**Background**

Small server rooms and laboratories often run from one 5 to 6 kVA online UPS. When it needs service, everything behind it goes dark. We want a maintenance bypass PDU that plugs into the back of the UPS, feeds the loads, and keeps them on mains while the UPS is taken away.

**Goals**

- Supply 5,000 W continuous at 208 to 240 V, through one NEMA L14-30P plug. Four NEMA L6-20R outlets, each separately switched and protected.
- Bypass cannot be switched on until the UPS has been told to go to its own internal bypass. The UPS reads a two-wire signal and can act on either state; a broken wire must count as that command.
- With bypass on, an 80 N push on whatever guards it must not switch it off.
- A knock must not throw any switch.
- One technician removes the box with a screwdriver, loads running.

**Constraints**

- The bay takes a box 426 x 85 mm, with 1.5 mm free all round. From its lower left corner: M4 holes at (102.5, 97) and (410, 97); an 8 mm M4 post at (102.5, 13); power connector at (273, 26), mating 84 mm in, within 1.2 mm of true place, at 60 N. Behind the box 5 mm is free.
- Apart from cords and what hangs on them: at most 40 mm into the aisle and 70 mm above the bay.
- At most 5 kg without cords.
- Loads: 156 N on any cord, earth core last to take strain; 150 N on the power connector.
- Bare live metal at least 4 mm from the case and out of reach of a 12 mm finger, also off the UPS. Earth path at most 0.1 ohm.
- Indoors, 0 to 40 °C, silent.
- 2,000 a year, middle price.

We are an electrical enclosure maker with cutting, forming, machining, finishing and wiring shops, and suppliers for mouldings, castings, plating, cable sets and switchgear.

The designer's answer:

## What the loads ask

At 208 V, the lowest supply, 5,000 W is 24 A, 80% of a 30 A circuit. The loads connect line to line, so every breaker has two poles: four of 20 A for the outlets, two of 30 A for input and bypass. Neutral goes only to the UPS.

The worst mechanical case is a 156 N pull on the input cord, near the right end. Moments about the three fixing points put 156 x 263.5/307.5 = 134 N on the right tab. The 150 N on the dock puts 83 N there and 127 N on the post.

## Keeping the loads on

The cord lands on the input breaker's lower studs, and jumpers carry both lines to the bypass breaker's lower studs. The input breaker feeds the UPS through the dock connector. The UPS output returns to two busbars that join the bypass breaker to all four output breakers. Bypass power therefore never passes the input breaker, which can be off when the box comes away.

## Filling a 426 x 85 front

| Choice | Alternative | Why it loses |
|---|---|---|
| Outlets on short cords | Panel receptacles | At about 45 mm each with flange, two rows need 90 mm of height. One row needs 180 mm; six 38.1 mm breakers and the 27 mm inlet leave 170 |
| Tray (front and ends) with a U-shaped shell | Five-sided box with a flat back | Terminals could be reached only from behind; the shell opens top, back and bottom |
| Two comb busbars | Wire jumpers | Eight jumpers and sixteen crimps |
| Cover that signals as it moves | Auxiliary contact on the bypass breaker | It reports when the main contacts close, which is too late |

Breaker studs end 55.5 mm behind the front. The shell's back starts at 82.8, leaving 27 mm for wires to bend. Case screws are countersunk, because a 2.4 mm pan head would foul the 1.5 mm gap in the bay.

## Signal first, switch second

A sliding cover with a 20 mm stroke stands in the bypass handle's path. Down, it stops the handle after about 12 of its 64 degrees.

A finger on the cover holds a normally open switch 5.5 mm down. The contact closes at 3.5 mm, so it opens after 2 mm of lift. The handle cannot pass mid-throw until the cover has risen 41 + 2.2 - 36 = 7.2 mm. The loop is closed only with the cover down, so a broken wire reads as "cover open".

One captive screw holds the cover down and another holds it up. Slots in the guide stop the cover 0.2 mm beyond each position.

With bypass on, the cover's heel lands on the handle's tie bar. Pushed down, the handle tip can only swing outward. It meets the cover's tongue, 0.5 mm away, after about 3 degrees, and the push goes into the pivot and the cover's bushes.

With the cover up, a knock from above could still switch bypass off at the handle's left arm, which the cover leaves bare. A fixed guard, 21 mm deep like the other five, therefore roofs that arm and ends 1.5 mm short of the cover. Under the roof, 18 mm are left for a finger to press the arm down. The breaker's two lower screws hold the guard's lower foot, and a screw in a clinched nut holds its left one.

## Live sockets in a technician's hands

Off the UPS, the dock's output sockets are still live from the busbars. They sit recessed behind 7 mm mouths. A steel shield also slides 30 mm down over them. Its two screws have staked tips, so they stay captive when slackened two turns.

The dock floats 2 mm each way on shoulder bushes. Its power wires run in one tied loop, anchored to the shell; the signal pair runs apart.

## Pieces

| Piece | Material | Process and what it asks |
|---|---|---|
| Tray | 1.5 mm galvanised steel | Turret punch, brake, powder coat; rivet holes end 0.35 mm from a bend, so they are drilled afterwards |
| Shell | 1.2 mm galvanised steel | The same; tapped collars give 2.3 mm of M3 thread |
| Handle guards, 10,000 a year | 1.2 mm galvanised steel | Progressive die, powder coat |
| Mounting tabs, 4,000 a year | 2 mm galvanised steel | Pierce and blank in a die, powder coat |
| Cover and bypass guard | 1.2 mm galvanised steel | Laser, brake, powder coat |
| Guide, 1.5 mm; bracket and shield, 1.2 mm | Galvanised steel, bare | Laser, and brake for the first two; toothed washers earth guide and shield |
| Busbars | 1.5 mm copper, tinned | Laser; flat, with no bends |
| Shoulder bushes | Brass | Turned in one chucking |
| Liner | 0.5 mm V0 polycarbonate | Steel-rule die, folded warm |

Each busbar spine is 8 x 1.5 = 12 mm², so 30 A makes 2.5 A/mm². The combs come no closer than 4.4 mm to each other.

Bought: breakers, cord sets, snap-in strain reliefs, dock connector, switch, captive screws, clinch fasteners and lugs.

## Earth is never switched

The cord's earth has its own nut on a stud in the right end; the link to shell and dock lies under a second nut. The pigtails' earths share a stud in the left end. A braid bonds the moving cover. The cord's earth core makes a spare 32 mm square turn and the pigtails' rise in a bight, so they should come taut last.

## Order of assembly

1. Press in studs and nuts; rivet the tabs.
2. Screw breakers and guards to the tray.
3. Join cover and guide, then fit them with the detector.
4. Snap in the cords; lay busbars and lugs; tighten and tie.
5. Fit liner, dock and shield to the shell and wire it lying beside the tray.
6. Slide the shell in, fit ten screws, and test earth, insulation, phasing and interlock.

## Check against the brief

| Target | Verdict |
|---|---|
| 5,000 W, one plug, four protected outlets | Met by ratings on bypass: 24 A on 30 A parts. Missed through the UPS at 208 V: its own losses come on top and pass the 80% usual for continuous load. May the loads there be held to what 24 A leaves after those losses? The estimated 12 W of heat leaves through the walls without a fan; temperature rise to be tested in a 40 °C room |
| Command before bypass | Met: signal at 2 mm of lift, mid-throw possible only from 7.2 mm |
| Broken wire counts as the command | Met |
| 80 N push with bypass on | To be tested on the cover. On the free end of the bypass guard's roof it makes 80 x 18.9/(18.6 x 1.2²/6) = 339 MPa, likely to bend it; that guard must go to 2 mm sheet |
| No switch thrown by a knock | Met only for things wider than the guards' 20 mm scoops: six guards stand 21 - 18.7 = 2.3 mm beyond their handles' swing. Anything narrower can throw a handle through a scoop, so the scoops must be closed, and the guards made tall enough for a finger to reach the handle from the front, then knock-tested. Where the bypass guard is open at the top, the raised cover stands 17.4 - 15.7 = 1.7 mm beyond the resting handle |
| Screwdriver removal, loads running | Met for the screwdriver: three screws. Not shown for the loads: the grip is the fourth output's guard beside the dock, where a finger in a scoop could switch that output off. A pull handle clear of the switches must be added. The bypass guard is nearer, but a hand there could switch bypass off |
| Bay | Met: 426 x 85 mm, flush screws, 4.2 mm behind against 5 |
| Connector up to 1.2 mm off | Mating to be tested. The post's M4 screw leaves the box 0.5 mm of play in its 5 mm hole, and 1.2 + 0.5 = 1.7 mm; a float of 1.5 mm would miss that, and the dock has 2 mm. Before that screw is in, the back's 10 mm hole leaves 1 mm round the post, and 1.2 + 1 = 2.2 mm passes the float: the box needs a lead-in that centres it first |
| 40 mm into the aisle, 70 above | Met: 32.8 mm at a raised screw, 60 mm with the cover up |
| 5 kg | Estimated at 3.5 kg; to be weighed |
| 156 N on cords, earth last | To be tested |
| 150 N on the dock | To be tested |
| 4 mm to the case | Met: over 6 mm at the closest places, upper busbar to shell and sockets to window |
| 12 mm finger | Met: socket mouths are 7 mm, the post hole 10 mm |
| Earth path 0.1 ohm | To be tested |
| Middle price at 2,000 a year | Not costed |

**Weak spots.** The right tab bends over the case's top edge: 134 x 15/(19 x 2²/6) = 159 MPa, in a steel with no guaranteed yield. The same lever pries each rivet with about 500 N. Order the tabs in S250GD instead, with 250 MPa guaranteed. Pull that tab first in testing.

Nothing in the box confirms that the UPS has obeyed; it only sends the command. The buyer has still to say whether the UPS shows its internal bypass, so that a label can make the technician look before switching. The shield depends on the technician closing it, with the recessed sockets as the only protection until then.

The question on 208 V holds up the release: a yes changes only the rating, still 5,000 W in the model below, but a no rules out the 30 A plug.

design.py (build123d, millimetres) builds the pieces and their assembly, and ends with product, the parts list, where each made piece names the folder of its shop programs. Its other words: bodies: what moves as one, the first standing still; joins: how the copies of a body hold; joints: a tree, each at 0 in the pose drawn; after: joints that move first; holds_by: the pair that keeps a setting, or hand, or load; flexible: thin and springy; stops: copies that meet at the end of a range; couples: gears, screws, belts and cables; followers: pushed along until they touch; cables: drawn only; order: each copy with the way it comes from, and how far; show: about six seconds of the product at work; stands: false if it is held, hung or bolted down; mounted: what a wall, door or bench holds; slack: loose by nature, but captive; part_of: the larger machine; in_place: wound, tied or threaded where it sits; yearly: how many are made in a year; spec: the ratings, loads, sizes and flows of such a product; turn: leaves its place by turning; tools: tool points with their payload. Part 1 of 2:

FILE: design.py
"""Maintenance bypass and output distribution box for a 5 to 6 kVA UPS."""
from math import cos, radians, sin, tan

from build123d import *


# Sheet
T = 1.2
WALL = 1.5  # tray and cover guide, which bear a pull on the cords or the cover
R, MID = 2 * T, T / 2  # every bend in steel has an inside radius of one thickness
M3_HOLE, M3_LOOSE, M4_LOOSE, M5_LOOSE = 3.4, 3.8, 5, 6.2
CORNER_R = 2  # on corners that a hand meets
SINK_D, SINK_HOLE = 6.3, 4.1  # ISO 15065 countersink for M3
COLLAR_H, CLINCH_M3_H = 1.1, 1.5  # tapped M3 collar and clinched M3 nut
CLINCH_M3_HOLE, CLINCH_M4_HOLE, STANDOFF_D, LOCK_STANDOFF_D = 4.2, 5.4, 4.2, 7.1  # self-clinching fasteners

# Case; places on it count from the lower left corner of its front: x right, y back, z up
W, H, D = 426, 85, 84
LIFT = 49
LIP, LIP_GAP = 18, 0.3
SHELL_FRONT, SHELL_PLAY = 5, 0.4  # play a side, for bends and paint
SHELL_IN, SHELL_SIDE = WALL + SHELL_PLAY, 2 * WALL + SHELL_PLAY
SCREW_IN = 11  # case screws from the edges
CASE_SCREWS = [(x, SCREW_IN) for x in (40, W / 2, W - 40)] + [(x, 56) for x in (SCREW_IN, W - SCREW_IN)]
EARTH_Y, EARTH_Z = 68, 40  # an earth stud in each end, between the rows of terminals

# Mounting tabs; the slot takes an M4 screw of the UPS
TAB_X, TAB_W, TAB_R = (102.5, 410), 19, 2
TAB_T = 2  # bears a pull on the cords
TAB_BELOW, TAB_ABOVE = 5, 22.5  # from the rivets
TAB_SLOT, TAB_SLOT_Z = (7, 5.2), 17
RIVET_Z, RIVET_PITCH, RIVET_HOLE = 80, 10, 3.3  # blind rivets of 3 mm
POST = (TAB_X[0], 13)  # a third M4 screw holds the foot of the front on a post of the UPS
POST_HOLE = 10  # passes that post through the back

# Breakers, placed by the middle between their two bosses
OUTPUTS = [(x, 45.5) for x in (26.5, 67.5, 191.5, 232.5)]
BYPASS, INPUT = (313, 41), (398.5, 45.5)
GUARDED = OUTPUTS + [INPUT]
BREAKERS = GUARDED + [BYPASS]
POLE, FIX_PITCH, FIX_UP = 19.05, 42.2, 15
POLES = (-POLE / 2, POLE / 2)
FIXINGS = [(x, z) for z in (FIX_UP, FIX_UP - FIX_PITCH) for x in POLES]
BOSS_D, BOSS_H, BOSS_HOLE, TIE_GAP = 15.8, 2.5, 16.5, 11
BREAKER_H, BREAKER_D, BREAKER_MID = 50.8, 41, FIX_UP - FIX_PITCH / 2
UPPER, LOWER = BREAKER_MID + 17, BREAKER_MID - 17  # terminal studs
SEAT, STUD_L, INSERT_L = BREAKER_D + 3, 10, 5
BARRIER_T, BARRIER_L, BARRIER_H = 1.5, 16.8, 14  # between the poles' studs
PIVOT_Y, THROW = 2, 64
ARM_L, ARM_W, ARM_T, DRUM_R, TIE_D = 20, 6, 4.4, 5, 3.4

# Handle guards, from the breaker's place
GUARD_LEFT, GUARD_RIGHT, GUARD_TOP, GUARD_BOTTOM, GUARD_D = -18, 19.5, 21.5, -20.5, 21
FOOT_L, FOOT_R, FOOT_RIGHT = 10.5, 1, 16
SCOOP_W, SCOOP_D, SCOOP_R = 20, 14, 8  # lets a fingertip under and over the handle
BYPASS_GUARD_LEFT, BYPASS_GUARD_END, BYPASS_GUARD_TOP = -27.5, -8, 32  # its roof ends beside the cover, a finger's height above the handle
GUARD_NUT, GUARD_NUT_FOOT = (-33, 6), 20  # place of its third screw, and length of the foot there
BYPASS_GUARD_SCREWS = [*FIXINGS[2:], GUARD_NUT]

# Strain-relief bushings and cords
OUTLETS = [(122.5, 60.5), (122.5, 21.5), (155.5, 21.5), (155.5, 60.5)]  # in the order of their breakers
INLET = (366, 42.5)
OUTLET_HEAD, INLET_HEAD = (24.5, 21.5), (33, 27)  # diameter, and across the flats
OUTLET_HOLE, INLET_HOLE = (22.2, 19.6), (29.5, 25)  # the bushings' standard double-D holes
HEAD_H, SHANK_L, BARB, SQUEEZE = 8, 10, 0.6, 0.6  # the bushing squeezes the jacket
PIGTAIL_D, CORD_D = 11, 16  # SJT cords, 3 x 12 AWG and 4 x 10 AWG
REACH = 280  # of the pigtails
CONNECTOR_POSES = [(113, 100, -11, 20), (99, -8.5, -12, -9), (161, -8, 5, -3), (162, 95, 4, 14)]  # x, z, yaw, pitch
PLUG_POSE = (365, -175, -31, -28, -17)  # x, y, z, yaw, pitch
CONNECTOR_L, PLUG_L, PLUG_D = 75, 62, 35
L6_20_CIRCLE, L14_30_CIRCLE = 22, 25  # blade circles for NEMA WD 6 L6-20R and L14-30P, nominal and not to gauge
COIL_X, COIL_Y, COIL_Z, COIL_R = 344, -56, -40, 39

# Interlock cover and its guide
COVER_X, COVER_W, COVER_TOP, COVER_FLANGE_END, COVER_END = 322.5, 32, 125, 50.5, 36
TONGUE_W, TONGUE_R = 30, 1
NECK_W, RELIEF = 26, 1.2  # bend reliefs beside the tongue
HEEL_Z, HEEL_W = 44, 7  # the left flange's heel lands on the bypass handle while that is on
SWITCH_SCREW_Z, LOCK_SCREW_Z = 118, 56
SLEEVE_HOLE = 6.5
STROKE, SCREW_TURNS, M4_PITCH = 20, 7, 0.7
SCREW_LIFT = SCREW_TURNS * M4_PITCH
OVERTRAVEL = 0.2  # at either stop, the screw's cone point finds its thread
GUIDE_W, GUIDE_D, GUIDE_END, GUIDE_TOP = 29, 16, 58, COVER_TOP
COVER_D, FLANGE_GAP = GUIDE_D + 0.2 + T, 1.2  # the tongue passes 0.5 outside the bypass handle's tip when that is on
PAIR = (-5.5, 5.5)  # studs and slots either side of the middle
GUIDE_STUD_Z, BRACKET_Z = 87, 66
STANDOFFS = [(x, BRACKET_Z) for x in (-5, 5)]
LOCK_Z = LOCK_SCREW_Z + STROKE  # a third standoff, which also takes the lock screw
BRAID_X = -8.5  # the stud in the front that earths the cover, level with that standoff
BUSH_D, BUSH_NECK, BUSH_HEAD_D, BUSH_L, BUSH_BORE = 5, 1.8, 10, 3.5, 3.1
GUIDE_SLOT = (STROKE + 2 * OVERTRAVEL + BUSH_D, 5.8)
FINGER_H, FINGER_Y = 6, 19
FINGER_SLOT = (3.2, FINGER_H + STROKE + 3)
FINGER_SLOT_AT = (COVER_X + COVER_W / 2 - MID, COVER_FLANGE_END + (FINGER_H + STROKE) / 2)

# Cover detector and its bracket
SWITCH_W, SWITCH_L, SWITCH_H, BEZEL_T, TAG_L, TAG_PITCH = 11, 15, 20, 1.5, 6, 7
SWITCH_HOLE = (SWITCH_W + 0.2, SWITCH_L + 0.2)
PLUNGER_W, PLUNGER_OUT = 8, 4.5  # above the bezel, as the finger holds it
PLUNGER_TRAVEL, PLUNGER_PRESSED = 9, 5.5  # the contact closes after 3.5
SWITCH_X, SWITCH_Y, SWITCH_Z = 17.5, 14, COVER_FLANGE_END - PLUNGER_OUT - BEZEL_T - BRACKET_Z  # from the bracket's screws
BRACKET_LEFT, BRACKET_H, BRACKET_TOP = -10, 10, 15
SHELF_LEFT, SHELF_RIGHT, SHELF_D = 10.3, 26, 25
BRACKET_SLOT, BRACKET_SLOT_AT = (4, FINGER_SLOT[1]), (FINGER_SLOT_AT[0] - COVER_X, FINGER_SLOT_AT[1] - BRACKET_Z)

# Busbars, 12 mm2 for 30 A
BAR_T, BAR_W, BAR_FINGER, BAR_R = 1.5, 8, 11, 2
BAR_Z = (71, 38)  # spines of lines 1 and 2
BAR_Y = WALL + SEAT
LUG_T, LUG_OFFSET, LUG_H, LUG_BARREL, LUG_WALL, NUT_H = 1, 10, 14, 5.5, 0.75, 5.5
BRAID_LUG_T, BRAID_LUG_L, BRAID_BARREL = 0.8, 11, 3.2
WASHER_T, M4_WASHER_T, M3_WASHER_T = 1, 0.8, 0.6  # as clamped

# Tied wires
TIE_BORE, TIE_T = 15.2, 1
LOAD_TIE = (POST[0], EARTH_Y, EARTH_Z)  # holds the wires at the left clear of the UPS's post
LOOP_X, LOOP_Y, LOOP_Z, LOOP_TIES_X = 185, 70, 72.5, (256, 220)  # turn and upper run of the dock's service loop
BRIDGE_L, BRIDGE_W, BRIDGE_H = 16, 4, 2.5  # its lower run is tied to a bridge in the shell
ANCHOR_X, ANCHOR_Y, ANCHOR_Z = 205, D - BRIDGE_H - TIE_BORE / 2, 44

# Dock connector, which mates with the UPS's own, with its shield and the liner
DOCK_X, DOCK_Z, DOCK_WINDOW, DOCK_FLOAT = 273, 26, (58, 26), 2
DOCK_W, DOCK_FLANGE, DOCK_BODY, DOCK_EARS = 86, 3, (36, 24, 22), (-35, 35)
DOCK_PITCH, DOCK_ENTRY_Y, DOCK_ENTRY_D, SOCKET_D, SOCKET_DEPTHS = 11, 14, 5.5, 5, (5, 7, 7, 7, 7, 7)  # earth makes first
SHIELD_W, SHIELD_H, SHIELD_TRAVEL, SHIELD_Z = 82, 40, 30, 46  # its nuts stand clear of the dock's float
SHIELD_BELOW, SHIELD_R, SHIELD_GRIP, SHIELD_GRIP_Z = 5, 2, (24, 6), 28
SHIELD_SLACK = 1  # two turns of its screws
SHIELD_SCREW_L, STAKE_D, STAKE_H = 6, 3.8, 0.5  # their tips are staked behind the nuts
BOND_X = 329  # the shell's earth stud, level with the dock and clear of its float
LINER_T, LINER_END, LINER_FRONT, LINER_R = 0.5, 16, 20, 3
LINER_WINDOWS = [((284, 31), (116, 44)), ((ANCHOR_X, ANCHOR_Z), (24, 16)), (POST, (11, 11))]  # places and sizes

FRONT, BACK = Rot(90, 0, 0), Rot(-90, 0, 0)  # turn a part's z to the front or the back
FROM_MIN, FROM_MAX = (Align.CENTER, Align.CENTER, Align.MIN), (Align.CENTER, Align.CENTER, Align.MAX)


def fold(*corners, t=T, radius=None):
    """Section of bent sheet, from the corners of its middle line."""
    with BuildSketch() as section:
        with BuildLine():
            FilletPolyline(*corners, radius=(radius or 2 * t) - t / 2)
        trace(line_width=t)
    return section.sketch


def turned(*outline):
    """A body of revolution about z, from (radius, z) corners."""
    with BuildPart() as body:
        with BuildSketch(Plane.XZ):
            Polygon(*outline, align=None)
        revolve(axis=Axis.Z)
    return body.part


def span(x0, y0, x1, y1):
    """A rectangle between two corners."""
    with BuildSketch() as patch:
        with Locations(((x0 + x1) / 2, (y0 + y1) / 2)):
            Rectangle(abs(x1 - x0), abs(y1 - y0))
    return patch.sketch


def double_d(d, flats):
    """A circle with two upright flats."""
    with BuildSketch() as shape:
        Circle(d / 2)
        Rectangle(flats, d, mode=Mode.INTERSECT)
    return shape.sketch


# ---------------------------------------------------------------- made pieces


def make_tray():
    r, mid = 2 * WALL, WALL / 2
    with BuildPart() as tray:
        with BuildSketch(Plane.XY.offset(r)):  # front and ends
            add(fold((mid, D), (mid, mid), (W - mid, mid), (W - mid, D), t=WALL))
        extrude(amount=H - 2 * r)
        with BuildSketch(Plane.YZ.offset(r)):  # lips of the front
            add(fold((LIP, mid), (mid, mid), (mid, H - mid), (LIP, H - mid), t=WALL))
        extrude(amount=W - 2 * r)
        with BuildSketch(Plane.XY, Plane.XY.offset(H - WALL)):  # they run on over the corners
            add(span(0, r, W, LIP))
        extrude(amount=WALL)
        with BuildSketch(Plane.XZ.offset(-D)):  # lips of the ends
            for end, tip in ((mid, LIP), (W - mid, W - LIP)):
                add(fold((tip, mid), (end, mid), (end, H - mid), (tip, H - mid), t=WALL))
        extrude(amount=D - LIP - LIP_GAP)
        with BuildSketch(Plane.XZ):
            with Locations(*BREAKERS):
                with GridLocations(POLE, 0, 2, 1):
                    Circle(BOSS_HOLE / 2)
                Rectangle(TIE_GAP, TIE_GAP)  # passes the handles' tie bar
            with Locations(*[(BYPASS[0] + x, BYPASS[1] + z) for x, z in FIXINGS[2:]]):
                Circle(M3_HOLE / 2)
            with Locations((BYPASS[0] + GUARD_NUT[0], BYPASS[1] + GUARD_NUT[1])):
                Circle(CLINCH_M3_HOLE / 2)
            with Locations(*GUARDED), Locations(*FIXINGS):
                Circle(M3_HOLE / 2)
            with Locations(*OUTLETS):
                add(double_d(*OUTLET_HOLE))
            with Locations(INLET):
                add(double_d(*INLET_HOLE))
            with Locations(*[(x, RIVET_Z) for x in TAB_X]), GridLocations(RIVET_PITCH, 0, 2, 1):
                Circle(RIVET_HOLE / 2)
            with Locations(*[(COVER_X + x, z) for x, z in STANDOFFS]):
                Circle(M3_HOLE / 2)
            with Locations(POST, (COVER_X, LOCK_Z)):
                Circle(M4_LOOSE / 2)
            with Locations((COVER_X + BRAID_X, LOCK_Z)):
                Circle(3 / 2)
            with Locations(FINGER_SLOT_AT):
                Rectangle(*FINGER_SLOT)
        extrude(amount=-WALL, mode=Mode.SUBTRACT)
        with BuildSketch(Plane.YZ):
            with Locations((EARTH_Y, EARTH_Z)):
                Circle(5 / 2)
        extrude(amount=W, mode=Mode.SUBTRACT)
        with Locations(*CASE_SINKS, *BYPASS_SINKS):
            CounterSinkHole(SINK_HOLE / 2, SINK_D / 2, depth=WALL, counter_sink_angle=90)
    return tray.part


def make_shell():
    low, high = SHELL_IN + MID, H - SHELL_IN - MID
    with BuildPart() as shell:
        with BuildSketch(Plane.YZ.offset(SHELL_SIDE)):
            add(fold((SHELL_FRONT, low), (D - MID, low), (D - MID, high), (SHELL_FRONT, high)))
        extrude(amount=W - 2 * SHELL_SIDE)
        with BuildSketch(Plane.XZ.offset(-D)):  # the back runs on to the tray's ends
            add(span(SHELL_IN, SHELL_IN + R, W - SHELL_IN, H - SHELL_IN - R))
        extrude(amount=T)
        with BuildSketch(Plane.XZ.offset(-D)):
            with Locations((DOCK_X, DOCK_Z)):
                Rectangle(*DOCK_WINDOW)
                with Locations(*[(x, 0) for x in DOCK_EARS]):
                    Circle(3 / 2)
            with Locations((BOND_X, DOCK_Z)):
                Circle(5 / 2)
            with Locations(*[(DOCK_X + x, SHIELD_Z) for x in DOCK_EARS]):
                Circle(CLINCH_M3_HOLE / 2)
            with Locations(POST):
                Circle(POST_HOLE / 2)
            with Locations((ANCHOR_X, ANCHOR_Z)):
                Rectangle(BRIDGE_L, BRIDGE_W)
        extrude(amount=T, mode=Mode.SUBTRACT)
        with BuildSketch(Plane.XY.offset(ANCHOR_Z)):  # lanced bridge for a cable tie
            foot, top = BRIDGE_L / 2, BRIDGE_L / 2 - BRIDGE_H
            outside = [(ANCHOR_X + x, D - y) for x, y in ((-foot, 0), (-top, BRIDGE_H), (top, BRIDGE_H), (foot, 0))]
            Polygon(*outside, *[(x, y - T) for x, y in reversed(outside)], align=None)
        extrude(amount=BRIDGE_W / 2, both=True)
        with Locations(*[sink * Pos(0, 0, -SHELL_IN) for sink in CASE_SINKS]):
            Cylinder((3 + T) / 2, T + COLLAR_H, align=FROM_MAX)
            Hole(3 / 2, depth=T + COLLAR_H)
    return shell.part


def make_tab():
    with BuildPart() as tab:
        with BuildSketch():
            with Locations((0, (TAB_ABOVE - TAB_BELOW) / 2)):
                RectangleRounded(TAB_W, TAB_ABOVE + TAB_BELOW, TAB_R)
            with Locations((0, TAB_SLOT_Z)):
                SlotOverall(*TAB_SLOT, mode=Mode.SUBTRACT)
            with GridLocations(RIVET_PITCH, 0, 2, 1):
                Circle(RIVET_HOLE / 2, mode=Mode.SUBTRACT)
        extrude(amount=TAB_T)
    return tab.part


def make_guard():
    top, bottom, side = GUARD_TOP - MID, GUARD_BOTTOM - MID, GUARD_RIGHT - MID
    with BuildPart() as guard:
        with BuildSketch(Plane.XZ.offset(R)):  # three walls
            add(fold((GUARD_LEFT, top), (side, top), (side, bottom), (GUARD_LEFT, bottom)))
        extrude(amount=GUARD_D - R)
        with BuildSketch(Plane.YZ.offset(GUARD_LEFT)):  # both feet point down
            for wall in (top, bottom):
                add(fold((-GUARD_D, wall), (-MID, wall), (-MID, wall + MID - FOOT_L)))
        extrude(amount=FOOT_RIGHT - GUARD_LEFT)
        tips = [e for e in guard.edges().filter_by(Axis.Y) if any(abs(e.center().Z - z + FOOT_L) < 0.01 for z in (GUARD_TOP, GUARD_BOTTOM))]
        fillet(tips, FOOT_R)
        with BuildSketch():
            with Locations((0, -GUARD_D)):
                RectangleRounded(SCOOP_W, 2 * SCOOP_D, SCOOP_R)
        extrude(amount=H, both=True, mode=Mode.SUBTRACT)
        fillet(guard.edges().filter_by(Axis.Z).group_by(Axis.Y)[0].filter_by_position(Axis.X, GUARD_LEFT - T, SCOOP_W / 2 + T), CORNER_R)
        with BuildSketch(Plane.XZ):
            with Locations(*FIXINGS):
                Circle(M3_LOOSE / 2)
        extrude(amount=T, mode=Mode.SUBTRACT)
    return guard.part


def make_bypass_guard():
    """Open to the right, and at the top where the cover runs."""
    side, top, bottom = BYPASS_GUARD_LEFT + MID, BYPASS_GUARD_TOP - MID, GUARD_BOTTOM - MID
    with BuildPart() as guard:
        with BuildSketch(Plane.XZ.offset(R)):  # three walls
            add(fold((-GUARD_LEFT, bottom), (side, bottom), (side, top), (BYPASS_GUARD_END, top)))
        extrude(amount=GUARD_D - R)
        with BuildSketch(Plane.YZ.offset(-FOOT_RIGHT)):  # lower foot
            add(fold((-GUARD_D, bottom), (-MID, bottom), (-MID, bottom + MID - FOOT_L)))
        extrude(amount=FOOT_RIGHT - GUARD_LEFT)
        with BuildSketch(Plane.XY.offset(GUARD_NUT[1] - GUARD_NUT_FOOT / 2)):  # left foot
            add(fold((side, -GUARD_D), (side, -MID), (side + MID - FOOT_L, -MID)))
        extrude(amount=GUARD_NUT_FOOT)
        tips = guard.edges().filter_by(Axis.Y)
        fillet([*tips.group_by(Axis.Z)[0], *tips.group_by(Axis.X)[0]], FOOT_R)
        with BuildSketch():  # lets a fingertip under the handle
            with Locations((0, -GUARD_D)):
                RectangleRounded(SCOOP_W, 2 * SCOOP_D, SCOOP_R)
        extrude(amount=-H, mode=Mode.SUBTRACT)
        fillet(guard.edges().filter_by(Axis.Z).group_by(Axis.Y)[0].filter_by_position(Axis.X, -SCOOP_W / 2 - T, T - GUARD_LEFT), CORNER_R)
        with BuildSketch(Plane.XZ):
            with Locations(*BYPASS_GUARD_SCREWS):
                Circle(M3_LOOSE / 2)
        extrude(amount=T, mode=Mode.SUBTRACT)
    return guard.part


def make_cover():
    side, web = COVER_W / 2 - MID, MID - COVER_D
    with BuildPart() as cover:
        with BuildSketch(Plane.XY.offset(COVER_FLANGE_END)):
            add(fold((-side, -FLANGE_GAP), (-side, web), (side, web), (side, -FLANGE_GAP)))
        extrude(amount=COVER_TOP - COVER_FLANGE_END)
        fillet(cover.edges().filter_by(Axis.X).group_by(Axis.Z)[-1].group_by(Axis.Y)[-1], CORNER_R)
        with BuildSketch(Plane.XZ.offset(COVER_D)) as tongue:  # blocks the bypass handle
            add(span(-TONGUE_W / 2, COVER_END, TONGUE_W / 2, COVER_FLANGE_END - RELIEF))
            fillet(tongue.vertices().group_by(Axis.Y)[0], TONGUE_R)
            add(span(-NECK_W / 2, COVER_END, NECK_W / 2, COVER_FLANGE_END))
        extrude(amount=-T)
        with BuildSketch(Plane.YZ.offset(-COVER_W / 2)):
            add(span(R - COVER_D, HEEL_Z, R - COVER_D + HEEL_W, COVER_FLANGE_END))
        extrude(amount=T)
        with BuildSketch(Plane.YZ.offset(COVER_W / 2)):  # finger that presses the detector
            add(span(-FLANGE_GAP, COVER_FLANGE_END, FINGER_Y, COVER_FLANGE_END + FINGER_H))
        extrude(amount=-T)
        with BuildSketch(Plane.XZ.offset(COVER_D)):
            with Locations((0, SWITCH_SCREW_Z), (0, LOCK_SCREW_Z)):
                Circle(SLEEVE_HOLE / 2)
            with Locations(*[(x, GUIDE_STUD_Z) for x in PAIR]):
                Circle(3 / 2)
        extrude(amount=-T, mode=Mode.SUBTRACT)
    return cover.part


def make_guide():
    side, web = (GUIDE_W - WALL) / 2, WALL / 2 - GUIDE_D
    with BuildPart() as guide:
        with BuildSketch(Plane.XY.offset(GUIDE_END)):
            add(fold((-side, 0), (-side, web), (side, web), (side, 0), t=WALL))
        extrude(amount=GUIDE_TOP - GUIDE_END)
        with BuildSketch(Plane.XZ.offset(GUIDE_D)):
            with Locations(*[(x, GUIDE_STUD_Z + STROKE / 2) for x in PAIR]):  # their ends stop the cover
                SlotOverall(*GUIDE_SLOT, rotation=90)
            with Locations((0, SWITCH_SCREW_Z)):
                Circle(CLINCH_M4_HOLE / 2)
            with Locations((0, LOCK_Z)):
                Circle(LOCK_STANDOFF_D / 2)
            with Locations(*STANDOFFS):
                Circle(STANDOFF_D / 2)
        extrude(amount=-WALL, mode=Mode.SUBTRACT)
    return guide.part


def make_bush():
    with BuildPart() as bush:
        Cylinder(BUSH_D / 2, BUSH_NECK, align=FROM_MIN)
        with Locations((0, 0, BUSH_NECK)):
            Cylinder(BUSH_HEAD_D / 2, BUSH_L - BUSH_NECK, align=FROM_MIN)
        Hole(BUSH_BORE / 2)
    return bush.part

def make_bracket():
    with BuildPart() as bracket:
        with BuildSketch(Plane.YZ.offset(SHELF_LEFT)):  # upright, and the shelf for the switch
            add(fold((MID, BRACKET_TOP), (MID, SWITCH_Z - MID), (SHELF_D, SWITCH_Z - MID)))
        extrude(amount=SHELF_RIGHT - SHELF_LEFT)
        with BuildSketch(Plane.XZ):
            add(span(BRACKET_LEFT, -BRACKET_H / 2, SHELF_LEFT, BRACKET_H / 2))
        extrude(amount=-T)
        with BuildSketch(Plane.XZ):
            with Locations(*[(x, 0) for x, _ in STANDOFFS]):
                Circle(M3_HOLE / 2)
            with Locations(BRACKET_SLOT_AT):
                Rectangle(*BRACKET_SLOT)
        extrude(amount=-T, mode=Mode.SUBTRACT)
        with BuildSketch(Plane.XY.offset(SWITCH_Z)):
            with Locations((SWITCH_X, SWITCH_Y)):
                Rectangle(*SWITCH_HOLE)
        extrude(amount=-T, mode=Mode.SUBTRACT)
    return bracket.part


def comb(line):
    """The comb of line 0 or 1: a finger to that pole of each output breaker and of the bypass breaker."""
    studs = [(x + POLES[line], z + UPPER) for x, z in OUTPUTS + [BYPASS]]
    spine, half = BAR_Z[line], BAR_FINGER / 2
    with BuildPart() as bar:
        with BuildSketch() as flat:
            add(span(studs[0][0] - half, spine - BAR_W / 2, studs[-1][0] + half, spine + BAR_W / 2))
            for x, z in studs:
                add(span(x - half, spine, x + half, z + (half if z > spine else -half)))
            fillet(flat.vertices(), BAR_R)
            with Locations(*studs):
                Circle(M5_LOOSE / 2, mode=Mode.SUBTRACT)
        extrude(amount=BAR_T)
    return bar.part


def make_upper_busbar():
    return comb(0)


def make_lower_busbar():
    return comb(1)


def make_shield():
    with BuildPart() as shield:
        with BuildSketch():
            with Locations((0, SHIELD_H / 2 - SHIELD_BELOW)):
                RectangleRounded(SHIELD_W, SHIELD_H, SHIELD_R)
            with Locations(*[(x, SHIELD_TRAVEL / 2) for x in DOCK_EARS]):
                SlotOverall(SHIELD_TRAVEL + 3, M3_LOOSE, rotation=90, mode=Mode.SUBTRACT)
            with Locations((0, SHIELD_GRIP_Z)):  # finger grip
                SlotOverall(*SHIELD_GRIP, mode=Mode.SUBTRACT)
        extrude(amount=T)
    return shield.part


def make_liner():
    inset, back = SHELL_IN + T + LINER_T / 2, D - T - LINER_T / 2
    with BuildPart() as liner:
        with BuildSketch(Plane.YZ.offset(LINER_END)):
            add(fold((LINER_FRONT, inset), (back, inset), (back, H - inset), (LINER_FRONT, H - inset), t=LINER_T, radius=R - T))
        extrude(amount=W - 2 * LINER_END)
        with BuildSketch(Plane.XZ.offset(T - D)):
            for place, size in LINER_WINDOWS:
                with Locations(place):
                    RectangleRounded(*size, LINER_R)
        extrude(amount=LINER_T, mode=Mode.SUBTRACT)
    return liner.part

# ---------------------------------------------------------------- bought units


def make_breaker():
    # its brass studs and inserts are drawn as one with the case
    with BuildPart() as breaker:
        with Locations((0, BREAKER_D / 2, BREAKER_MID)):
            Box(2 * POLE, BREAKER_D, BREAKER_H)
        with BuildSketch(Plane.XZ):
            with GridLocations(POLE, 0, 2, 1):
                Circle(BOSS_D / 2)
        extrude(amount=BOSS_H)
        chamfer(breaker.edges().group_by(Axis.Y)[0], 0.4)
        with Locations(*[Pos(x, BREAKER_D, z) * BACK for x in POLES for z in (UPPER, LOWER)]):
            Cylinder(5, SEAT - BREAKER_D, align=FROM_MIN)
            Cylinder(5 / 2, SEAT - BREAKER_D + STUD_L, align=FROM_MIN)
        with Locations(*[Pos(0, BREAKER_D, z) * BACK for z in (UPPER, LOWER)]):
            Box(BARRIER_T, BARRIER_L, BARRIER_H, align=FROM_MIN)
        with Locations(*[Pos(x, 0, z) * FRONT for x, z in FIXINGS]):
            Hole(3 / 2, depth=INSERT_L)
        with BuildSketch(*[Plane.YZ.offset(x) for x in POLES]):  # the slots' ends stop the handles
            with Locations((PIVOT_Y, 0)):
                Circle(DRUM_R + 0.2)
                for angle in (-THROW / 2, 0, THROW / 2):
                    Rectangle(ARM_L, ARM_T, rotation=angle, align=(Align.MAX, Align.CENTER))
        extrude(amount=ARM_W / 2 + 0.1, both=True, mode=Mode.SUBTRACT)
        with Locations((0, PIVOT_Y, 0)):
            Cylinder(1.55, POLE + ARM_W + 6, rotation=(0, 90, 0), mode=Mode.SUBTRACT)
    return breaker.part


def make_tie_bar():
    with BuildPart() as tie:
        with Locations((0, -ARM_L, 0)):
            Cylinder(TIE_D / 2, POLE, rotation=(0, 90, 0))
            with GridLocations(POLE, 0, 2, 1):
                Cylinder(ARM_T / 2, ARM_W, rotation=(0, 90, 0))
    return tie.part


def make_handle():
    with BuildPart() as handle:
        with BuildSketch(*[Plane.YZ.offset(x) for x in POLES]):
            Circle(DRUM_R)
            Rectangle(ARM_L - 0.5, ARM_T, align=(Align.MAX, Align.CENTER))
        extrude(amount=ARM_W / 2, both=True)
        Cylinder(1.5, POLE + ARM_W + 5, rotation=(0, 90, 0))
        add(make_tie_bar(), mode=Mode.SUBTRACT)
    return handle.part


def make_strain_relief(head, hole, cord):
    # pliers close its two halves on the cord and push it in; drawn closed and in one
    r, catch = hole[0] / 2, -WALL - 0.2
    with BuildPart() as relief:
        add(turned((0, 0), (r - 0.1, 0), (r - 0.1, catch), (r + BARB, catch), (r - 1, -SHANK_L), (0, -SHANK_L)))
        Box(hole[1] - 0.2, head[0], SHANK_L, align=FROM_MAX, mode=Mode.INTERSECT)
        with BuildSketch():
            add(double_d(*head))
        extrude(amount=HEAD_H)
        fillet(relief.edges().group_by(Axis.Z)[-1], 1.5)
        Hole((cord - SQUEEZE) / 2)
    return relief.part


def arc_blade(circle, angle, width, thickness, hook=0):
    """Section of a locking blade or its slot; hook is the earth blade's inward lip."""
    with BuildSketch() as blade:
        Circle((circle + thickness) / 2)
        Circle((circle - thickness) / 2, mode=Mode.SUBTRACT)
        with Locations(Rot(0, 0, angle)):
            Rectangle(circle, width, align=(Align.MIN, Align.CENTER), mode=Mode.INTERSECT)
            if hook:
                with Locations((circle / 2 - 0.5, -width / 2)):
                    Rectangle(hook, thickness, align=(Align.MAX, Align.MIN))
    return blade.sketch


def make_connector():
    # NEMA L6-20R, moulded onto its cord, with the face at z = 0; its contacts are left out
    with BuildPart() as connector:
        add(turned((0, 0), (14.7, 0), (15.3, -0.6), (15.8, -23), (15, -23), (15, -24.5), (17, -24.5), (18, -50), (17, -54), (12, -57),
                   (9.5, -58), (8, -CONNECTOR_L), (PIGTAIL_D / 2, -CONNECTOR_L), (PIGTAIL_D / 2, -58), (0, -58)))
        with BuildSketch(Plane.XY.offset(-28)):  # two ribbed grips
            for start in (-55, 125):
                with PolarLocations(17.9, 12, start, 120):
                    Circle(0.9)
        extrude(amount=-28, mode=Mode.SUBTRACT)
        with Locations(*[(0, 0, -z) for z in (62, 66, 70)]):  # flex relief
            add(turned((7, -0.8), (10, -0.8), (10, 0.8), (7, 0.8)), mode=Mode.SUBTRACT)
        with BuildSketch():
            add(arc_blade(L6_20_CIRCLE, 145, 9.5, 2.2, hook=3.2))
            add(arc_blade(L6_20_CIRCLE, 22, 9.5, 2.2))
            add(arc_blade(L6_20_CIRCLE, 270, 8, 2.2))
        extrude(amount=-23, mode=Mode.SUBTRACT)
    return connector.part


def make_plug_shell():
    r = PLUG_D / 2
    with BuildPart() as shell:
        add(turned((0, -6), (r - 1.5, -6), (r - 1.5, -2), (r, -2), (r, -27), (r + 0.6, -30), (r + 0.6, -44), (r - 0.5, -45), (r - 0.5, -52),
                   (r - 3, -56), (10.5, -PLUG_L), (CORD_D / 2, -PLUG_L), (CORD_D / 2, -45), (0, -45)))
        with Locations((r, 0, -40), (-r, 0, -40)):  # latch windows of the cord clamp
            Box(4, 6, 1.5, mode=Mode.SUBTRACT)
    return shell.part


def make_plug_face():
    r = PLUG_D / 2
    return turned((0, 0), (r - 1.2, 0), (r - 0.5, -0.7), (r - 0.5, -2), (r - 1.5, -2), (r - 1.5, -6), (0, -6))


def make_blade(length, hook=0):
    """A blade of NEMA L14-30P, notched behind its locking tip."""
    with BuildPart() as blade:
        with BuildSketch():
            add(arc_blade(L14_30_CIRCLE, 0, 9, 1.6, hook))
        extrude(amount=length)
        with Locations((L14_30_CIRCLE / 2, 4.5, 0)):
            Box(6, 4, 8, align=FROM_MIN, mode=Mode.SUBTRACT)
    return blade.part


def make_dock():
    """Its face lies just inside the back; sockets lie out of a finger's reach, and wires enter from above."""
    wide, deep, high = DOCK_BODY
    nose = [size - 2 * DOCK_FLOAT for size in DOCK_WINDOW]
    with BuildPart() as dock:
        with BuildSketch(Plane.XZ):
            RectangleRounded(DOCK_W, high + 6, 3)
        extrude(amount=DOCK_FLANGE)
        with Locations(*[Pos(x, -DOCK_FLANGE, 0) * FRONT for x in DOCK_EARS]):  # it floats round the bushes
            CounterBoreHole(BUSH_D / 2 + DOCK_FLOAT, BUSH_HEAD_D / 2 + DOCK_FLOAT, DOCK_FLANGE - BUSH_NECK + 0.2)
        with BuildSketch(Plane.XZ):
            RectangleRounded(*nose, 2)
        extrude(amount=-(T - 0.2))
        with BuildSketch(Plane.XZ):
            RectangleRounded(wide, high, 2)
            SlotOverall(nose[0], 10)
        extrude(amount=deep)
        with Locations(Pos(0, T - 0.2, 0) * BACK):
            with GridLocations(DOCK_PITCH, DOCK_PITCH, 3, 2):
                CounterSinkHole(SOCKET_D / 2, 3.5, depth=18, counter_sink_angle=90)
            with GridLocations(DOCK_PITCH, 0, 2, 1):  # sense sockets, which make last; their contacts are left out
                CounterSinkHole(0.8, 1.5, depth=10, counter_sink_angle=90)
            for x, radius in ((-21.5, 2.5), (21.5, 2)):  # unlike guide funnels key it
                with Locations((x, 0)):
                    CounterSinkHole(radius, radius + 2, depth=22, counter_sink_angle=90)
        with Locations((0, -DOCK_ENTRY_Y, high / 2)), GridLocations(DOCK_PITCH, DOCK_PITCH, 3, 2):
            Hole(DOCK_ENTRY_D / 2, depth=1.5)
    return dock.part


def make_switch():
    with BuildPart() as switch:
        Box(SWITCH_W + 2, SWITCH_L + 2, BEZEL_T, align=FROM_MIN)
        Box(SWITCH_W, SWITCH_L, SWITCH_H, align=FROM_MAX)
        with BuildSketch(Plane.YZ):  # snap wings
            with Locations((0, -T - 0.1)):
                Trapezoid(SWITCH_L + 2 * BARB, 7, 85, rotation=180, align=(Align.CENTER, Align.MIN))
        extrude(amount=SWITCH_W / 4, both=True)
        with Locations((0, 0, -SWITCH_H)), GridLocations(0, TAG_PITCH, 1, 2):  # common and normally open
            Box(4.8, 0.5, TAG_L, align=FROM_MAX)
        with Locations((0, 0, BEZEL_T)):
            Box(PLUNGER_W + 0.2, PLUNGER_W + 0.2, PLUNGER_TRAVEL + 3, align=FROM_MAX, mode=Mode.SUBTRACT)
    return switch.part


def make_plunger():
    with BuildPart() as plunger:
        Box(PLUNGER_W, PLUNGER_W, PLUNGER_TRAVEL + 4, align=FROM_MAX)
        chamfer(plunger.edges().group_by(Axis.Z)[-1], 0.3)
    return plunger.part


def make_sleeve():
    """Retainer of a captive screw: the spring inside it lifts the knob until the knob's lip meets its rim."""
    shank = SLEEVE_HOLE / 2
    return turned((2.1, -T), (shank, -T), (shank, 0), (4, 0), (4, 6.2), (4.6, 6.2), (4.6, 7), (3.2, 7), (3.2, 0.5), (2.1, 0.5))


def make_captive_screw():
    lip = 6.2 - SCREW_LIFT
    with BuildPart() as screw:
        add(turned((0, -6), (0.8, -6), (2, -4.8), (2, 7), (4.7, 7), (4.7, lip), (4.1, lip), (4.1, 0.4), (5.5, 0.4), (5.5, 9.5), (5, 10),
                   (4.2, 10), (4.2, 9.2), (3.6, 9.2), (3.3, 10), (2.2, 10.5), (0, 10.5)))
        with Locations((0, 0, 3)), PolarLocations(5.6, 24):
            Cylinder(0.4, 7, align=FROM_MIN, mode=Mode.SUBTRACT)
        with Locations((0, 0, 10.5)):
            add(cross_recess(4), mode=Mode.SUBTRACT)
    return screw.part


# ---------------------------------------------------------------- standard parts


def cross_recess(d):
    with BuildPart() as recess:
        for angle in (0, 90):
            Box(d, d / 4, d / 2, rotation=(0, 0, angle), align=FROM_MAX)
        Cone(d / 6, d / 2, d / 2, align=FROM_MAX, mode=Mode.INTERSECT)
    return recess.part


def make_pan_screw(d, length):
    head, high = {3: (5.6, 2.4), 4: (8, 3.1)}[d]
    with BuildPart() as screw:
        Cylinder(head / 2, high, align=FROM_MIN)
        fillet(screw.edges().group_by(Axis.Z)[-1], high / 2)
        Cylinder(d / 2, length, align=FROM_MAX)
        with Locations((0, 0, high)):
            add(cross_recess(d), mode=Mode.SUBTRACT)
    return screw.part


def make_shield_screw():
    """Its staked tip keeps it captive, with nothing that could drop off inside the case."""
    with BuildPart() as screw:
        add(make_pan_screw(3, SHIELD_SCREW_L))
        with Locations((0, 0, -SHIELD_SCREW_L)):
            Cone(STAKE_D / 2, 3 / 2, STAKE_H, align=FROM_MIN)
    return screw.part


def make_flat_screw():
    with BuildPart() as screw:
        add(turned((0, 0), (2.75, 0), (2.75, 2.75 - SINK_D / 2), (SINK_D / 2 - 1.2, -1.2), (1.5, -1.2), (1.5, -5), (0, -5)))
        add(cross_recess(3), mode=Mode.SUBTRACT)
    return screw.part


def make_nut(d, flats, high, flange=0):
    with BuildPart() as nut:
        with BuildSketch():
            RegularPolygon(flats / 2, 6, major_radius=False, rotation=30)
        extrude(amount=high)
        if flange:
            Cylinder(flange / 2, 1, align=FROM_MIN)
        Hole(d / 2)
    return nut.part


def make_ring(bore, outside, high):
    return turned((bore / 2, 0), (outside / 2, 0), (outside / 2, high), (bore / 2, high))


def make_toothed_washer(bore, outside, high):
    with BuildPart() as washer:
        add(make_ring(bore, outside, high))
        with PolarLocations(outside / 2, 12):
            Box(outside / 5, outside / 12, high, align=FROM_MIN, mode=Mode.SUBTRACT)
    return washer.part


def make_clinch_nut(d, shank, body, high):
    return turned((d / 2, -0.9), (shank / 2, -0.9), (shank / 2, 0), (body / 2, 0), (body / 2, high), (d / 2, high))


def make_stud(d, length):
    return turned((0, 0), (d / 2, 0), (d / 2, length - 0.4), (d / 2 - 0.4, length), (0, length))


def make_rivet():
    grip = WALL + TAB_T
    return turned((0.9, 0.9), (1.8, 0.9), (2.75, 0.3), (2.75, 0), (1.5, 0), (1.5, -grip), (2.1, -grip), (2.1, -grip - 1.5), (1.4, -grip - 2.5), (0.9, -grip - 2.5))


def make_cable_tie():
    with BuildPart() as tie:
        add(make_ring(TIE_BORE, TIE_BORE + 2 * TIE_T, 3.6).moved(Pos(0, 0, -1.8)))
        with Locations((TIE_BORE / 2 + 2.5, 0, 0)):
            Box(4, 5, 6)
    return tie.part


def make_lug():
    with BuildPart() as lug:
        with BuildSketch():
            Circle(4.75)
            Rectangle(LUG_OFFSET, 4.5, align=(Align.MIN, Align.CENTER))
            Circle(2.6, mode=Mode.SUBTRACT)
        extrude(amount=LUG_T)
        with Locations((LUG_OFFSET, 0, 0)):
            Cylinder(LUG_BARREL / 2, LUG_H, align=FROM_MIN)
    return lug.part


def make_lug_insulation():
    """It closes round the barrel and under it, so that only the ring is bare."""
    bore, outside = LUG_BARREL / 2, LUG_BARREL / 2 + LUG_WALL
    with BuildPart() as insulation:
        with Locations((LUG_OFFSET, 0, 0)):
            add(turned((0, -LUG_WALL), (outside, -LUG_WALL), (outside, LUG_H + 1), (bore, LUG_H + 1), (bore, 0), (0, 0)))
        add(make_lug(), mode=Mode.SUBTRACT)
    return insulation.part


def make_braid_lug():
    with BuildPart() as lug:
        with BuildSketch():
            Circle(3.25)
            Rectangle(BRAID_LUG_L, 2, align=(Align.MIN, Align.CENTER))
            Circle(1.6, mode=Mode.SUBTRACT)
        extrude(amount=BRAID_LUG_T)
        with Locations((BRAID_LUG_L, 0, BRAID_BARREL / 2 + 0.1)):
            Cylinder(BRAID_BARREL / 2, 5, rotation=(0, 90, 0), align=FROM_MAX)
    return lug.part


# ---------------------------------------------------------------- places

CASE = Pos(0, 0, LIFT)
CASE_SINKS = [Pos(x, y, z) * turn for z, turn in ((H, Rot(0, 0, 0)), (0, Rot(180, 0, 0))) for x, y in CASE_SCREWS]
BYPASS_SINKS = [Pos(BYPASS[0] + x, 0, BYPASS[1] + z) * FRONT for x, z in FIXINGS[:2]]  # flush screws, where the cover runs


def at(x, y, z):
    return CASE * Pos(x, y, z)


def aimed(x, y, z, yaw, pitch):
    return at(x, y, z) * Rot(0, 0, yaw) * Rot(90 - pitch, 0, 0)


def terminal(breaker, line, row):
    return at(breaker[0] + POLES[line], BAR_Y, breaker[1] + row) * BACK


def lug_on(stud, over, angle):
    return stud * Pos(0, 0, over) * Rot(0, 0, angle)


LINES = (0, 1)
PIVOTS = [at(x, WALL + PIVOT_Y, z) for x, z in BREAKERS]
CONNECTORS = [aimed(x, -REACH, z, yaw, pitch) for x, z, yaw, pitch in CONNECTOR_POSES]
PLUG = aimed(*PLUG_POSE)
BRACKET = at(COVER_X, WALL, BRACKET_Z)
GUIDE_SCREWS = [at(COVER_X + x, WALL + T, z) * BACK for x, z in STANDOFFS]
LOCK_STANDOFF_SCREW = at(COVER_X, WALL, LOCK_Z) * BACK
COVER_STUDS = [at(COVER_X + x, T - COVER_D, GUIDE_STUD_Z) * BACK for x in PAIR]
BRAID_STUD = at(COVER_X + BRAID_X, 0, LOCK_Z) * FRONT
BRAID_LUGS = [lug_on(COVER_STUDS[1], BUSH_L, -75), lug_on(BRAID_STUD, M3_WASHER_T, 90)]
SWITCH = BRACKET * Pos(SWITCH_X, SWITCH_Y, SWITCH_Z)
PLUNGER = SWITCH * Pos(0, 0, BEZEL_T + PLUNGER_OUT)
DOCK = at(DOCK_X, D - T, DOCK_Z)
SOCKETS = [DOCK * FRONT * place * Pos(0, 0, deep - 1) for place, deep in zip(GridLocations(DOCK_PITCH, DOCK_PITCH, 3, 2), SOCKET_DEPTHS)]
EARTH = at(W - WALL, EARTH_Y, EARTH_Z) * Rot(0, -90, 0)
LOAD_EARTH = at(WALL, EARTH_Y, EARTH_Z) * Rot(0, 90, 0)
SHIELD_SCREWS = [at(DOCK_X + x, D + T, SHIELD_Z) * BACK for x in DOCK_EARS]
BOND = at(BOND_X, D - T, DOCK_Z) * FRONT
TIES = [LOAD_TIE, *[(x, LOOP_Y, LOOP_Z) for x in LOOP_TIES_X], (ANCHOR_X, ANCHOR_Y, ANCHOR_Z)]

LOAD_LUGS = [[lug_on(terminal(breaker, n, LOWER), 0, 90) for n in LINES] for breaker in OUTPUTS]
BUS_LUGS = [lug_on(terminal(BYPASS, n, UPPER), BAR_T, angle) for n, angle in zip(LINES, (200, -90))]
BYPASS_LUGS = [lug_on(terminal(BYPASS, n, LOWER), 0, angle) for n, angle in zip(LINES, (135, 45))]
FEED_LUGS = [lug_on(terminal(INPUT, n, UPPER), 0, -90) for n in LINES]
JUMPER_LUGS = [lug_on(terminal(INPUT, n, LOWER), 0, angle) for n, angle in zip(LINES, (140, 90))]
CORD_LUGS = [lug_on(terminal(INPUT, n, LOWER), LUG_T, angle) for n, angle in zip(LINES, (90, 40))]
LIVE_LUGS = [*sum(LOAD_LUGS, []), *BUS_LUGS, *BYPASS_LUGS, *FEED_LUGS, *JUMPER_LUGS, *CORD_LUGS]
EARTH_STACK = 2 * WASHER_T + LUG_T + NUT_H  # the cord's earth lies under a nut of its own
EARTH_LUGS = [lug_on(EARTH, WASHER_T, 270), lug_on(EARTH, EARTH_STACK, 90)]
LOAD_EARTH_LUGS = [lug_on(LOAD_EARTH, WASHER_T + n * LUG_T, angle) for n, angle in enumerate((115, 295, 245, 65))]
BOND_LUGS = [lug_on(BOND, WASHER_T + n * LUG_T, angle) for n, angle in enumerate((45, 135))]
STACKS = [(b, UPPER, BAR_T) for b in OUTPUTS] + [(b, LOWER, LUG_T) for b in OUTPUTS + [BYPASS]]
STACKS += [(BYPASS, UPPER, BAR_T + LUG_T), (INPUT, UPPER, LUG_T), (INPUT, LOWER, 2 * LUG_T)]
WASHERS = [terminal(breaker, n, row) * Pos(0, 0, over) for breaker, row, over in STACKS for n in LINES]
WASHERS += [lug * Pos(0, 0, LUG_T) for lug in (*EARTH_LUGS, LOAD_EARTH_LUGS[-1], BOND_LUGS[-1])]

# ---------------------------------------------------------------- wiring

BLACK, RED, WHITE, GREEN, BLUE = "black rubber", "#b3261e rubber", "white rubber", "#2e8b3d rubber", "#2b5fb4 rubber"
JACKET = "#262626 rubber"
CORD_CORE, AWG10, AWG12, AWG22, BRAID_D = 5.2, 4.6, 3.9, 1.5, 2
JACKET_END = 16
FIXED_BEND, LOOP_BEND = 3, 2  # radii in diameters: of fixed wires, and of those that move with the shell
LANES = (74.5, 79)  # far enough behind the lugs for those bends
TIED_LINES, TIED_EARTHS = [(67.5, 157.5), (202.5, 112.5)], (22.5, 247.5, 292.5, 337.5)  # places in the tie at the left
# Every cord's earth core is left long, so that it comes taut last if the cord slips in its bushing
BIGHT_LEFT, BIGHT_RIGHT, BIGHT_TOP = 33, 88, 74  # the pigtails' rise in a bight before their stud
BIGHTS = [(77, 0), (63, 5), (63, 0), (67.5, 0)]  # lane of each, and how far it lies inside its neighbour
SPARE_TURN, SPARE_PITCH = 32, 6  # the input cord's makes one turn beside the input breaker


def runs(*corners, bend=8):
    """Points and directions along straight runs, with a round bend at each corner."""
    points, last = [], len(corners) - 2
    for n, (a, b) in enumerate(zip(corners, corners[1:])):
        way, cut = (b - a).normalized(), min(bend, 0.45 * (b - a).length)
        points += [(a + way * cut * (n > 0), way), (b - way * cut * (n < last), way)]
    return points


def cable(finish, d, points, bodies=("frame", "frame")):
    """bodies: the one that carries its start, and the one that carries its end."""
    on = [bodies[0]] + ["frame"] * (len(points) - 2) + [bodies[1]]
    return {"d": d, "finish": finish, "through": [[body, list(place), list(way)] for body, (place, way) in zip(on, points)]}


def wire(finish, d, corners, bend=FIXED_BEND):
    """A single wire along straight runs, with an arc of so many diameters at each corner."""
    ways = [(b - a).normalized() for a, b in zip(corners, corners[1:])]
    points = [(corners[0], ways[0])]
    for corner, come, go in zip(corners[1:], ways, ways[1:]):
        cut = bend * d * tan(radians(come.get_angle(go)) / 2)
        points += [(corner - come * cut, come), (corner + go * cut, go)]
    return cable(finish, d, points + [(corners[-1], ways[-1])])


def spot(place, x=0, y=0, z=0):
    return (place * Pos(x, y, z)).position


def point(x, y, z):
    return spot(CASE, x, y, z)


def barrel(lug):
    return spot(lug, LUG_OFFSET, 0, LUG_H)


def core(entry, angle, radius=2.3):
    return point(entry[0] + radius * cos(radians(angle)), JACKET_END, entry[1] + radius * sin(radians(angle)))


def back_to(a, y):
    return Vector(a.X, y, a.Z)


def arch(a, b, y, *between):
    return a, back_to(a, y), *between, back_to(b, y), b


def into_dock(a, column, row):
    entry = spot(DOCK, column * DOCK_PITCH, row * DOCK_PITCH / 2 - DOCK_ENTRY_Y, DOCK_BODY[2] / 2)
    return Vector(entry.X, entry.Y, a.Z), entry


def through_load_tie(angle):
    x, y, z = LOAD_TIE
    radius = (TIE_BORE - AWG12) / 2
    return [point(x + dx, y + radius * sin(radians(angle)), z + radius * cos(radians(angle))) for dx in (5, -10)]


def bight(a, b, lane, inside):
    right, left, top = BIGHT_RIGHT - inside, BIGHT_LEFT + inside, BIGHT_TOP - inside
    return Vector(right, a.Y, a.Z), point(right, lane, top), point(left, lane, top), Vector(left, b.Y, b.Z)


def spare_turn(a):
    corners = (SPARE_TURN, 0), (SPARE_TURN, SPARE_TURN), (0, SPARE_TURN), (0, 0)
    return [a + (SPARE_PITCH * n / 3, y, z) for n, (y, z) in enumerate(corners)]


def round_loop(a, angle):
    """From a lug into the tied service loop, which opens like a hinge as the shell is drawn back; angle: its place in the bundle."""
    up, back = 5 * cos(radians(angle)), 5 * sin(radians(angle))
    upper = [point(x, LOOP_Y + back, LOOP_Z + up) for x in (a.X - 30, LOOP_X - up)]
    lower = [point(x, ANCHOR_Y + back, ANCHOR_Z - up) for x in (LOOP_X - up, ANCHOR_X + 10)]
    return a, back_to(a, LANES[0]), *upper, *lower, point(ANCHOR_X + 32, 69 + back, 56.5 - 1.7 * up)

def wiring():
    cables = []
    for n, (outlet, connector, lugs) in enumerate(zip(OUTLETS, CONNECTORS, LOAD_LUGS)):
        x, z = outlet
        jacket = runs(point(x, JACKET_END, z), point(x, -70, z), spot(connector, z=-CONNECTOR_L - 15), spot(connector, z=-58), bend=40)
        cables.append(cable(JACKET, PIGTAIL_D, jacket, ("frame", f"pigtail {n + 1}")))
        for line, finish in enumerate((BLACK, RED)):  # each pigtail to its breaker
            start, end = core(outlet, 30 - 120 * line), barrel(lugs[line])
            if n < 2:
                tied = through_load_tie(TIED_LINES[n][line])
                way = start, back_to(start, tied[0].Y), *tied, back_to(end, LANES[0]), end
            elif n == 2:
                way = arch(start, end, LANES[line])
            else:
                way = arch(start, end, LANES[1 - line], point(x + 14, LANES[1 - line], 25 + 5 * line))  # under the service loop
            cables.append(wire(finish, AWG12, way))
        start, end = core(outlet, 150), barrel(LOAD_EARTH_LUGS[n])
        tied = through_load_tie(TIED_EARTHS[n])
        cables.append(wire(GREEN, AWG12, (start, back_to(start, tied[0].Y), tied[0], *bight(tied[1], end, *BIGHTS[n]), end)))

    x, z = INLET
    cord = runs(point(x, JACKET_END, z), point(x, -42, z), point(x - 4, -46, 0), bend=32)
    for quarter in range(11):
        turn = radians(-90 - 90 * quarter)
        place = point(COIL_X + COIL_R * cos(turn), COIL_Y + COIL_R * sin(turn), COIL_Z + quarter * CORD_D / 4)
        cord.append((place, Vector(sin(turn), -cos(turn), 0.06)))
    cord += runs(spot(PLUG, z=-PLUG_L), spot(PLUG, z=-45))
    cables.append(cable(JACKET, CORD_D, cord))

    first, second, earth, neutral = (core(INLET, angle, 3.7) for angle in (225, 315, 45, 135))
    jumpers = [(barrel(a), barrel(b)) for a, b in zip(JUMPER_LUGS, BYPASS_LUGS)]
    cables += [  # cord to the input breaker, and on to the bypass breaker
        wire(BLACK, CORD_CORE, arch(first, barrel(CORD_LUGS[0]), LANES[1])),
        wire(RED, CORD_CORE, arch(second, barrel(CORD_LUGS[1]), LANES[1])),
        wire(BLACK, AWG10, arch(*jumpers[0], LANES[0], point(330, LANES[0], 17))),
        wire(RED, AWG10, arch(*jumpers[1], LANES[1])),
    ]
    for finish, d, start, angle, column, row in (
        (BLACK, AWG10, barrel(FEED_LUGS[0]), 240, 1, -1), (RED, AWG10, barrel(FEED_LUGS[1]), 300, 0, -1),  # input breaker to the UPS
        (BLACK, AWG10, barrel(BUS_LUGS[0]), 120, 1, 1), (RED, AWG10, barrel(BUS_LUGS[1]), 60, 0, 1),  # UPS to the busbars
        (WHITE, CORD_CORE, neutral, 0, -1, 1),  # to the UPS only
    ):
        loop = round_loop(start, angle)
        cables.append(wire(finish, d, (*loop, *into_dock(loop[-1], column, row)), LOOP_BEND))
    for side in (-1, 1):  # sense pair, 600 V insulation, on a way of its own; the loop is closed only while the cover is down
        tag, entry = spot(SWITCH, 0, side * TAG_PITCH / 2, -SWITCH_H - TAG_L), spot(DOCK, side * DOCK_PITCH / 2, -DOCK_BODY[1], 0)
        way = [(tag.X, tag.Y, 11 + side), (tag.X, 33 - side, 11 + side), (tag.X, 33 - side, 64), (258 + side, 33 - side, 64),
               (258 + side, 9 - side, 64), (258 + side, 9 - side, DOCK_Z), (entry.X, 9 - side, DOCK_Z)]
        cables.append(wire(BLUE, AWG22, (tag, *[point(*corner) for corner in way], entry)))

    main, link, bond, feed = (barrel(lug) for lug in EARTH_LUGS + BOND_LUGS)
    loop = round_loop(point(350, link.Y, 52), 180)
    beside = point(DOCK_X + 3, 56, 47)
    moving, fixed = (spot(lug, BRAID_LUG_L, 0, BRAID_BARREL / 2) for lug in BRAID_LUGS)
    cables += [  # earth: cord to the main stud, main stud to the shell's and on to the dock, and the cover's braid
        wire(GREEN, CORD_CORE, (earth, *spare_turn(earth), Vector(earth.X + SPARE_PITCH, main.Y, main.Z), main)),
        wire(GREEN, AWG10, (link, link - (10, 0, 0), point(370, link.Y, 50), loop[0], *loop[2:], point(305, 69, 48), back_to(bond, 52), bond), LOOP_BEND),
        wire(GREEN, AWG10, (feed, back_to(feed, 57), point(300, 57, 42), beside, *into_dock(beside, -1, -1)), LOOP_BEND),
        cable("tin", BRAID_D, runs(moving, moving + (2, 4, 14), fixed + (0, 0, 26), fixed), ("cover", "frame")),
    ]
    return cables


if __name__ == "__main__":
    tab, guard, bush, breaker, handle = make_tab(), make_guard(), make_bush(), make_breaker(), make_handle()
    sleeve, captive, standoff = make_sleeve(), make_captive_screw(), make_ring(3, STANDOFF_D, GUIDE_D)
    clinch, small_clinch = make_clinch_nut(4, CLINCH_M4_HOLE, 7.9, 2), make_clinch_nut(3, CLINCH_M3_HOLE, 6.3, CLINCH_M3_H)
    tie_bar, socket, cable_tie = make_tie_bar(), make_ring(3.6, SOCKET_D, 11), make_cable_tie()
    pan, flat, rivet, braid_lug = make_pan_screw(3, 6), make_flat_screw(), make_rivet(), make_braid_lug()
    guide_screw, shield_screw, locknut = make_pan_screw(3, 8), make_shield_screw(), make_nut(3, 5.5, 4)
    stud, earth_stud, plain = make_stud(3, 10), make_stud(5, 20), make_ring(5.3, 10, WASHER_T)
    washer, m3_washer = make_toothed_washer(5.3, 10, WASHER_T), make_toothed_washer(3.2, 6, M3_WASHER_T)
    relief, connector = make_strain_relief(OUTLET_HEAD, OUTLET_HOLE, PIGTAIL_D), make_connector()
    lug, insulation, nut, blade = make_lug(), make_lug_insulation(), make_nut(5, 8, NUT_H, flange=10), make_blade(18)
    off = Rot(THROW / 2, 0, 0)
    assembly = Compound(children=[
        CASE * make_tray(),  # Tray-1
        CASE * make_shell(),  # Shell-1
        CASE * make_liner(),  # Liner-1
        *[CASE * sink * flat for sink in CASE_SINKS + BYPASS_SINKS],  # Flat screw
        *[at(x, 0, RIVET_Z) * FRONT * tab for x in TAB_X],  # Mounting tab
